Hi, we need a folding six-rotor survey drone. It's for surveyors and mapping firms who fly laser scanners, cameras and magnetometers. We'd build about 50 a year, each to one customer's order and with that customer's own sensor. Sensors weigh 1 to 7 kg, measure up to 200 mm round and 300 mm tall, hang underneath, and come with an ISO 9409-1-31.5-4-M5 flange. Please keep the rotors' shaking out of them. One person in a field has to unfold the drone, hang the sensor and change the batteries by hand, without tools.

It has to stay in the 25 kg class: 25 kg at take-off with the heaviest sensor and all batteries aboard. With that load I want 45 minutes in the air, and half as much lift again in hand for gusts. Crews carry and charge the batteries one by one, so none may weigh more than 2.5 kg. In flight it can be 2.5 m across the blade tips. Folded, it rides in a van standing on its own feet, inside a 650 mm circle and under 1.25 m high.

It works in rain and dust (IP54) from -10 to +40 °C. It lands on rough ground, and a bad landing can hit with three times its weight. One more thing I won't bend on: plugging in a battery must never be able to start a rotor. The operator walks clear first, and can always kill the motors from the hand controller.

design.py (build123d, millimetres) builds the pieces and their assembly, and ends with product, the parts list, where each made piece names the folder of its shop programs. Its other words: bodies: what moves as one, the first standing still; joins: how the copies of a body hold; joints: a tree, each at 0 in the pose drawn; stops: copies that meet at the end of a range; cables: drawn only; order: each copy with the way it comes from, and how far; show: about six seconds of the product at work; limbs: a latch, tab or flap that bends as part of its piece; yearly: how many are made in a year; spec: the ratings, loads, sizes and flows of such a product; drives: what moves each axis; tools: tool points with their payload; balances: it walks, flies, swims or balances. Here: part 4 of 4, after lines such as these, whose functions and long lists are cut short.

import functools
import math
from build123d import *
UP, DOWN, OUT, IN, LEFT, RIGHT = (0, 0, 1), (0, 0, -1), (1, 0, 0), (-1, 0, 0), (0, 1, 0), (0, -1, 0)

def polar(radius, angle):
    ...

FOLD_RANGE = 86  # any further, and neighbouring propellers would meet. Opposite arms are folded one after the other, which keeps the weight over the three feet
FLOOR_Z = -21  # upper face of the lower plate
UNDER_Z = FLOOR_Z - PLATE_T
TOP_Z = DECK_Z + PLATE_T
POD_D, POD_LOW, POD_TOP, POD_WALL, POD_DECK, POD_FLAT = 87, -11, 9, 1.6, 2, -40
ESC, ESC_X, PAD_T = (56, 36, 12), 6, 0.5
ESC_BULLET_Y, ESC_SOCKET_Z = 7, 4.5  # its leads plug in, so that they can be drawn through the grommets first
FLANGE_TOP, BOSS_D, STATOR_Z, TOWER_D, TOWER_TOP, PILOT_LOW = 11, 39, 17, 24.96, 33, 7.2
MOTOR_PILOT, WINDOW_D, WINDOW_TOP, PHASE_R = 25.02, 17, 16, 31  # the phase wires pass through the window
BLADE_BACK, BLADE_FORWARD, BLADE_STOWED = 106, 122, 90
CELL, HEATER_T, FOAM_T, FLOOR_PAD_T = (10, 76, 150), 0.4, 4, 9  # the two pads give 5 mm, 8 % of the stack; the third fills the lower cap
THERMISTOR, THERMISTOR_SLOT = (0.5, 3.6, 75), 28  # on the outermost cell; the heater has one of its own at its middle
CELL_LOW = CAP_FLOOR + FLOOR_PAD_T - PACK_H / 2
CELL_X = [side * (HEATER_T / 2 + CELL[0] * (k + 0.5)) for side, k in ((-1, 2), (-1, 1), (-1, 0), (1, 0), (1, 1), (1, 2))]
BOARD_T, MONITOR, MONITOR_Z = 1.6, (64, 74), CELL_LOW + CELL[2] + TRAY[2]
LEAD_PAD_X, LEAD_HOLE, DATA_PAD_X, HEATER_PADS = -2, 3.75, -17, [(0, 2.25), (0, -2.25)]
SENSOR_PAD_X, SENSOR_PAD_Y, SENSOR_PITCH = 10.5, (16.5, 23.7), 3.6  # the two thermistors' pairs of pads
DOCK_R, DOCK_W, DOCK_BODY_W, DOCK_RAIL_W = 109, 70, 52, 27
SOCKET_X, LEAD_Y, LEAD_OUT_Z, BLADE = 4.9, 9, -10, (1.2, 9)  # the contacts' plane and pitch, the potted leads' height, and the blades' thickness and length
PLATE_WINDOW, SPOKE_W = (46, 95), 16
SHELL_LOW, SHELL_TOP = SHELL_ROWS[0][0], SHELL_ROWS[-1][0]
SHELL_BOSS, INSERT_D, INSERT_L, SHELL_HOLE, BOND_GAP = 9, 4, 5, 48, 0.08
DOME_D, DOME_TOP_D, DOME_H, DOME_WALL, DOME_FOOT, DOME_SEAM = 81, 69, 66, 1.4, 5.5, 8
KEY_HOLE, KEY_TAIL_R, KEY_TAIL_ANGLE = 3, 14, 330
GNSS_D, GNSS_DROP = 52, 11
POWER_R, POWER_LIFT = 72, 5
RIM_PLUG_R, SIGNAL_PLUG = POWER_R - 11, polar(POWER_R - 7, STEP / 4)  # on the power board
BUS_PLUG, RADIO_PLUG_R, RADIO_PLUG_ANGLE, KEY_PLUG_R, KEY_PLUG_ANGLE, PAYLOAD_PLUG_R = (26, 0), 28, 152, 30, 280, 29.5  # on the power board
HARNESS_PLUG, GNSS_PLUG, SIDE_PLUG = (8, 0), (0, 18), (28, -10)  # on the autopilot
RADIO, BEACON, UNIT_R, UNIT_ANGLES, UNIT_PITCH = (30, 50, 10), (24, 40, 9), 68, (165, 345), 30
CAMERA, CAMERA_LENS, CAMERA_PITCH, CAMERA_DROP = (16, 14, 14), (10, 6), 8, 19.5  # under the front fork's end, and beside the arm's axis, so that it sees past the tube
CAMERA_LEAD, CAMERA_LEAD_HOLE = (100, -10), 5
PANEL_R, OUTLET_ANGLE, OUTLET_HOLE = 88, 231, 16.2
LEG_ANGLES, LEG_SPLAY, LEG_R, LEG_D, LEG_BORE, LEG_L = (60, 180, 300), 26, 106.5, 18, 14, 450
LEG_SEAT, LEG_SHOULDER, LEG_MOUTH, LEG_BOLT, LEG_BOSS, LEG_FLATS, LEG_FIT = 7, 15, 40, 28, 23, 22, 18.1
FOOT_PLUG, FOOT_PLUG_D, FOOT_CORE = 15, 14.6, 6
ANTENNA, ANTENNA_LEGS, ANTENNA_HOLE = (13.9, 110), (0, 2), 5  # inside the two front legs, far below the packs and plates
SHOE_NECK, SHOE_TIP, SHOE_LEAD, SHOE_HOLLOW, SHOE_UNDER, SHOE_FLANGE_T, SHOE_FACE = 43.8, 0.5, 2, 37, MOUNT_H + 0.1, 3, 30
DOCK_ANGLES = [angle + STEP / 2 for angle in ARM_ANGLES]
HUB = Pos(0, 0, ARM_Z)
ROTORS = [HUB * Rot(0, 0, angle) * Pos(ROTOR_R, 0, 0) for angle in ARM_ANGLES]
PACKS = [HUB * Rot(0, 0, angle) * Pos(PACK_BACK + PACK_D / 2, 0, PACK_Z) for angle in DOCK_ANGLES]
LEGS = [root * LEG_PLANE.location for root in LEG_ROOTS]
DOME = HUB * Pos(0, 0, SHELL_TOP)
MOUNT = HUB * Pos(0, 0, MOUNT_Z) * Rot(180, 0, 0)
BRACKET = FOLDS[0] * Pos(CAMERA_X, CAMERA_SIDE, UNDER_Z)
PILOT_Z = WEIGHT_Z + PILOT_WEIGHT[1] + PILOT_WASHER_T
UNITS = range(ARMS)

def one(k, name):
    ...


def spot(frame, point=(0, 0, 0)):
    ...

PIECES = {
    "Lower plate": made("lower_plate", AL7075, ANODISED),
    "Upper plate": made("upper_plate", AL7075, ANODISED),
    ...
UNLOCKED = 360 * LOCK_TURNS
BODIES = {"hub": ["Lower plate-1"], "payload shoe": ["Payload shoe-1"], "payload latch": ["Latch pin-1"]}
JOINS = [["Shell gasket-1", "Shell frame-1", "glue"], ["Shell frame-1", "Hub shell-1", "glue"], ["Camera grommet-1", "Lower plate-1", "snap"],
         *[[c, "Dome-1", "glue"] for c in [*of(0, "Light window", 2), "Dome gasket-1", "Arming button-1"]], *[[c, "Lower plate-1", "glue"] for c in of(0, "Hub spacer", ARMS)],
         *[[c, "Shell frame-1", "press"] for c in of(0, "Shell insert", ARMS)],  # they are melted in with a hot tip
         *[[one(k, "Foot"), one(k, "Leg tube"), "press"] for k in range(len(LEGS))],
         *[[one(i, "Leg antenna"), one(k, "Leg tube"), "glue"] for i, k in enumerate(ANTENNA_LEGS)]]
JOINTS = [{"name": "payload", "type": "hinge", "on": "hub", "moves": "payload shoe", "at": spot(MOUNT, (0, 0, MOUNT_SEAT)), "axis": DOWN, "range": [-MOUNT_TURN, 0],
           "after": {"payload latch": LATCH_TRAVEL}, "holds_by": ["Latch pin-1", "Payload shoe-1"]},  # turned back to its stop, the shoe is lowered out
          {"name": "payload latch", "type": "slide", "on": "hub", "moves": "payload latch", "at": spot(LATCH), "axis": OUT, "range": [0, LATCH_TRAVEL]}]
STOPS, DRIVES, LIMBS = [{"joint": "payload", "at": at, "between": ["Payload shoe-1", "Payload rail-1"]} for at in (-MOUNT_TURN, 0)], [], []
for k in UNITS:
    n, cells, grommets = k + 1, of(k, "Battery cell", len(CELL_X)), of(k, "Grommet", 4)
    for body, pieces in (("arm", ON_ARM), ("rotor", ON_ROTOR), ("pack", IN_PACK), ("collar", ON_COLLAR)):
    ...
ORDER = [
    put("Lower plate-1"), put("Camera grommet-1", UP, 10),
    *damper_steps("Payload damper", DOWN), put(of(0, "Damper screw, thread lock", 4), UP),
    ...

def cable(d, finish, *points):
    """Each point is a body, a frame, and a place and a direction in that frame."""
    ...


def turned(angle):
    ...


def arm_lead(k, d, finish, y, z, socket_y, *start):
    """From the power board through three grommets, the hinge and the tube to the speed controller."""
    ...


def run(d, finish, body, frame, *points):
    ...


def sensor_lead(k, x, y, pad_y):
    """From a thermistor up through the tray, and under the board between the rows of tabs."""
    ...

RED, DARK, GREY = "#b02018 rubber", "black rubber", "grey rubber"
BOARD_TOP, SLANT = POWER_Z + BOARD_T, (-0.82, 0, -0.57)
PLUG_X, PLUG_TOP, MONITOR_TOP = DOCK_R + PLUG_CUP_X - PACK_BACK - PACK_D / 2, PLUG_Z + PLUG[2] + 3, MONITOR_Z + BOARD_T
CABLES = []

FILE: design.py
for k in UNITS:
    hub, pack, dock_frame = "hub", f"pack {k + 1}", turned(DOCK_ANGLES[k])
    for side, colour in ((-1, RED), (1, DARK)):
        CABLES += [
            arm_lead(k, 3.4, colour, 1.8 * side, -1, ESC_BULLET_Y * side, *[((r, 2.5 * side, BOARD_TOP + 2.6), OUT) for r in (RIM_PLUG_R, POWER_R + 10)]),
            run(4, colour, hub, dock_frame, ((DOCK_R, LEAD_Y * side, LEAD_OUT_Z), IN), *[((r, 3.6 * side, BOARD_TOP + 4.2), IN) for r in (POWER_R + 12, RIM_PLUG_R)]),
            run(4, colour, pack, PACKS[k], ((LEAD_PAD_X, LEAD_Y * side, MONITOR_TOP), UP), ((LEAD_PAD_X - 13, LEAD_Y * side, MONITOR_TOP + 13), IN),
                ((LEAD_PAD_X - 20.5, LEAD_Y * side, MONITOR_TOP + 10.6), SLANT), ((PLUG_X + 7.5, LEAD_Y * side, PLUG_TOP + 16.8), SLANT), ((PLUG_X, LEAD_Y * side, PLUG_TOP), DOWN))]
    CABLES += [
        arm_lead(k, 2.5, GREY, 0, 1.6, 0, ((*SIGNAL_PLUG, BOARD_TOP + 2), UP), ((SIGNAL_PLUG[0] + 10, SIGNAL_PLUG[1], BOARD_TOP + 12), OUT)),
        run(1.5, GREY, hub, dock_frame, ((DOCK_R, 0, LEAD_OUT_Z), IN), *[((r, 0, BOARD_TOP + 6.5), IN) for r in (POWER_R + 12, RIM_PLUG_R)]),
        run(1.5, GREY, pack, PACKS[k], ((DATA_PAD_X, 0, MONITOR_TOP), UP), *[((x, 0, MONITOR_TOP + 6), IN) for x in (DATA_PAD_X - 6, 2 - MONITOR[0] / 2)],
            ((PLUG_X, 0, PLUG_TOP), DOWN)),
        *[run(0.8, RED, pack, PACKS[k], ((x, y, CELL_LOW + CELL[2]), UP), ((x, y, MONITOR_Z), UP)) for x, y in HEATER_PADS],
        *[sensor_lead(k, x, y, pad_y + SENSOR_PITCH * core) for x, pad_y in zip((0, CELL_X[-1] + (CELL[0] + THERMISTOR[0]) / 2), SENSOR_PAD_Y) for core, y in enumerate((0.7, -0.7))],
        *[run(2.5, DARK, f"arm {k + 1}", ROTORS[k], ((1.8 * x, ESC[1] / 2, POD_LOW + 5), LEFT), *[((x, PHASE_R + y, z), UP) for z in (POD_TOP - 4, STATOR_Z - 2.5)])
          for x, y in (polar(1.7, 90 + 120 * phase) for phase in range(3))]]
RADIO_FRAME, BEACON_FRAME, RADIO_FACE, LEAD_TOP = turned(UNIT_ANGLES[0]), turned(UNIT_ANGLES[1]), UNIT_R - RADIO[0] / 2, TOP_Z + 4
CABLES += [
    run(4, GREY, "hub", HUB, ((*BUS_PLUG, BOARD_TOP + 2), UP), ((*HARNESS_PLUG, PILOT_Z - 2), UP)),
    run(3, GREY, "hub", HUB, ((0, 6, SHELL_TOP + DOME_H - GNSS_DROP - 4.6), DOWN), ((*GNSS_PLUG, PILOT_Z + BOARD_T + 12), DOWN), ((*GNSS_PLUG, PILOT_Z + BOARD_T + 2), DOWN)),
    cable(1, DARK, *[("hub", DOME * Rot(0, 0, KEY_TAIL_ANGLE), *point) for point in (  # the key's ribbon passes receiver and autopilot on its way to a window of the deck
        ((KEY_TAIL_R, 0, DOME_H), DOWN), ((KEY_TAIL_R + 3.3, 0, DOME_H - 3.3), OUT), ((GNSS_D / 2 - 1, 0, DOME_H - 3.3), OUT), ((GNSS_D / 2 + 3.5, 0, DOME_H - GNSS_DROP), DOWN))],
          *[("hub", turned(KEY_PLUG_ANGLE), *point) for point in (
              ((SHELL_HOLE / 2 - 5, 0, SHELL_TOP + 1), DOWN), ((SHELL_HOLE / 2, 0, SHELL_TOP - 4), OUT), ((PLATE_WINDOW[0], 0, SHELL_TOP - 6), OUT),
              ((PLATE_WINDOW[0] + 8, 0, TOP_Z), DOWN), ((KEY_PLUG_R + 10, 0, 0), IN), ((KEY_PLUG_R, 0, BOARD_TOP + 2), DOWN))]),
    cable(3, RED, *[("hub", turned(OUTLET_ANGLE), *point) for point in (((PANEL_R - 3.8, 0, FLOOR_Z + 11), UP), ((PANEL_R - 15, 0, 1), IN))],
          *[("hub", HUB, *point) for point in (((-PAYLOAD_PLUG_R, -12, 4), LEFT), ((-PAYLOAD_PLUG_R, 0, BOARD_TOP + 7), DOWN))]),
    cable(2.5, RED, *[("hub", RADIO_FRAME, *point) for point in (((RADIO_FACE, 0, LEAD_TOP), IN), ((RADIO_PLUG_R, 0, LEAD_TOP), IN), ((RADIO_PLUG_R - 10, 0, LEAD_TOP - 10), DOWN))],
          ("hub", turned(RADIO_PLUG_ANGLE), (RADIO_PLUG_R, 0, BOARD_TOP + 2), DOWN)),
    run(3, GREY, "hub", RADIO_FRAME, ((UNIT_R - 10, RADIO[1] / 2, LEAD_TOP), LEFT), ((UNIT_R - 11, RADIO[1] + 5, LEAD_TOP), (-0.3, 1, 0)),
        ((*polar(PANEL_R + 3.8, OUTLET_ANGLE - UNIT_ANGLES[0]), FLOOR_Z + 11), DOWN)),
    cable(2, DARK, ("hub", RADIO_FRAME, (RADIO_FACE, 5, LEAD_TOP), IN), ("hub", RADIO_FRAME, (24, 5, LEAD_TOP), IN), ("hub", RADIO_FRAME, (-4, 5, 3), IN),
          ("hub", HUB, (CAMERA_LEAD[0] - 10, CAMERA_LEAD[1], 3), OUT), ("hub", HUB, (*CAMERA_LEAD, -7), DOWN), ("hub", HUB, (*CAMERA_LEAD, UNDER_Z - 2), DOWN),
          ("hub", HUB, (CAMERA_LEAD[0] + 8, CAMERA_LEAD[1], UNDER_Z - 10), OUT), ("hub", BRACKET, (-CAMERA[0] / 2, CAMERA[1] / 2, -CAMERA_DROP), OUT)),
    cable(2.5, GREY, ("hub", RADIO_FRAME, (RADIO_FACE, -5, TOP_Z + 7), IN), ("hub", HUB, (-SIDE_PLUG[0] - 4, -SIDE_PLUG[1], PILOT_Z + BOARD_T + 2), OUT),
          ("hub", HUB, (-SIDE_PLUG[0], -SIDE_PLUG[1], PILOT_Z + BOARD_T + 2), OUT)),
    cable(2.5, GREY, ("hub", BEACON_FRAME, (UNIT_R - BEACON[0] / 2, 0, TOP_Z + 6), IN), ("hub", HUB, (SIDE_PLUG[0] + 4, SIDE_PLUG[1], PILOT_Z + BOARD_T + 2), IN),
          ("hub", HUB, (*SIDE_PLUG, PILOT_Z + BOARD_T + 2), IN))]
for k, side in zip(ANTENNA_LEGS, (1, -1)):  # up the leg, past its bolt, through a window of the deck and round to the radio's end
    CABLES.append(cable(1.8, DARK, *[("hub", LEGS[k], (0, y, along), DOWN) for y, along in ((0, LEG_SEAT + LEG_L - FOOT_PLUG - 5 - ANTENNA[1]), (3.5, LEG_BOLT), (0, LEG_SEAT), (0, -4))],
                        ("hub", turned(LEG_ANGLES[k]), (PANEL_R, -8 * side, -2), (-0.8, 0, 0.6)), ("hub", turned(LEG_ANGLES[k]), (UNIT_R - 3, -2 * side, LEAD_TOP), (-0.5, side, 0)),
                        *[("hub", turned(LEG_ANGLES[k] + side * angle), (UNIT_R - 6, 0, LEAD_TOP), (0, side, 0)) for angle in (20, 50)],
                        ("hub", RADIO_FRAME, (UNIT_R - 2, -side * RADIO[1] / 2, LEAD_TOP), (0, side, 0))))

product = {
    "name": "Folding hexacopter survey drone",
    "yearly": 50,
    "pieces": PIECES, "bodies": BODIES, "joins": JOINS, "joints": JOINTS, "stops": STOPS, "limbs": LIMBS, "drives": DRIVES,
    "tools": [{"on": "Payload shoe-1", "at": spot(MOUNT, (0, 0, SHOE_FACE)), "payload_kg": 7}],
    "balances": True,
    "cables": CABLES,
    "order": ORDER,
    "show": [
        {"move": {f"lock {k + 1}": UNLOCKED for k in UNITS} | {f"blade {k + 1}{side}": BLADE_STOWED * way for k in UNITS for side, way in (("a", 1), ("b", -1))}, "seconds": 0.8},
        {"move": {f"fold {k + 1}": FOLD_RANGE for k in UNITS}, "seconds": 1.2},
        {"move": {f"fold {k + 1}": 0 for k in UNITS}, "seconds": 1.2},
        {"move": {f"lock {k + 1}": 0 for k in UNITS} | {f"blade {k + 1}{side}": 0 for k in UNITS for side in "ab"}, "seconds": 0.8},
        {"move": {f"rotor {k + 1}": 1440 for k in UNITS}, "seconds": 2.5, "steady": True}],
    "spec": {"grams": 17900, "volts": 44.4, "watts": 2900, "run_hours": 0.75, "ip": 54, "hot": {one(k, "Heater film"): 30 for k in UNITS}},
}
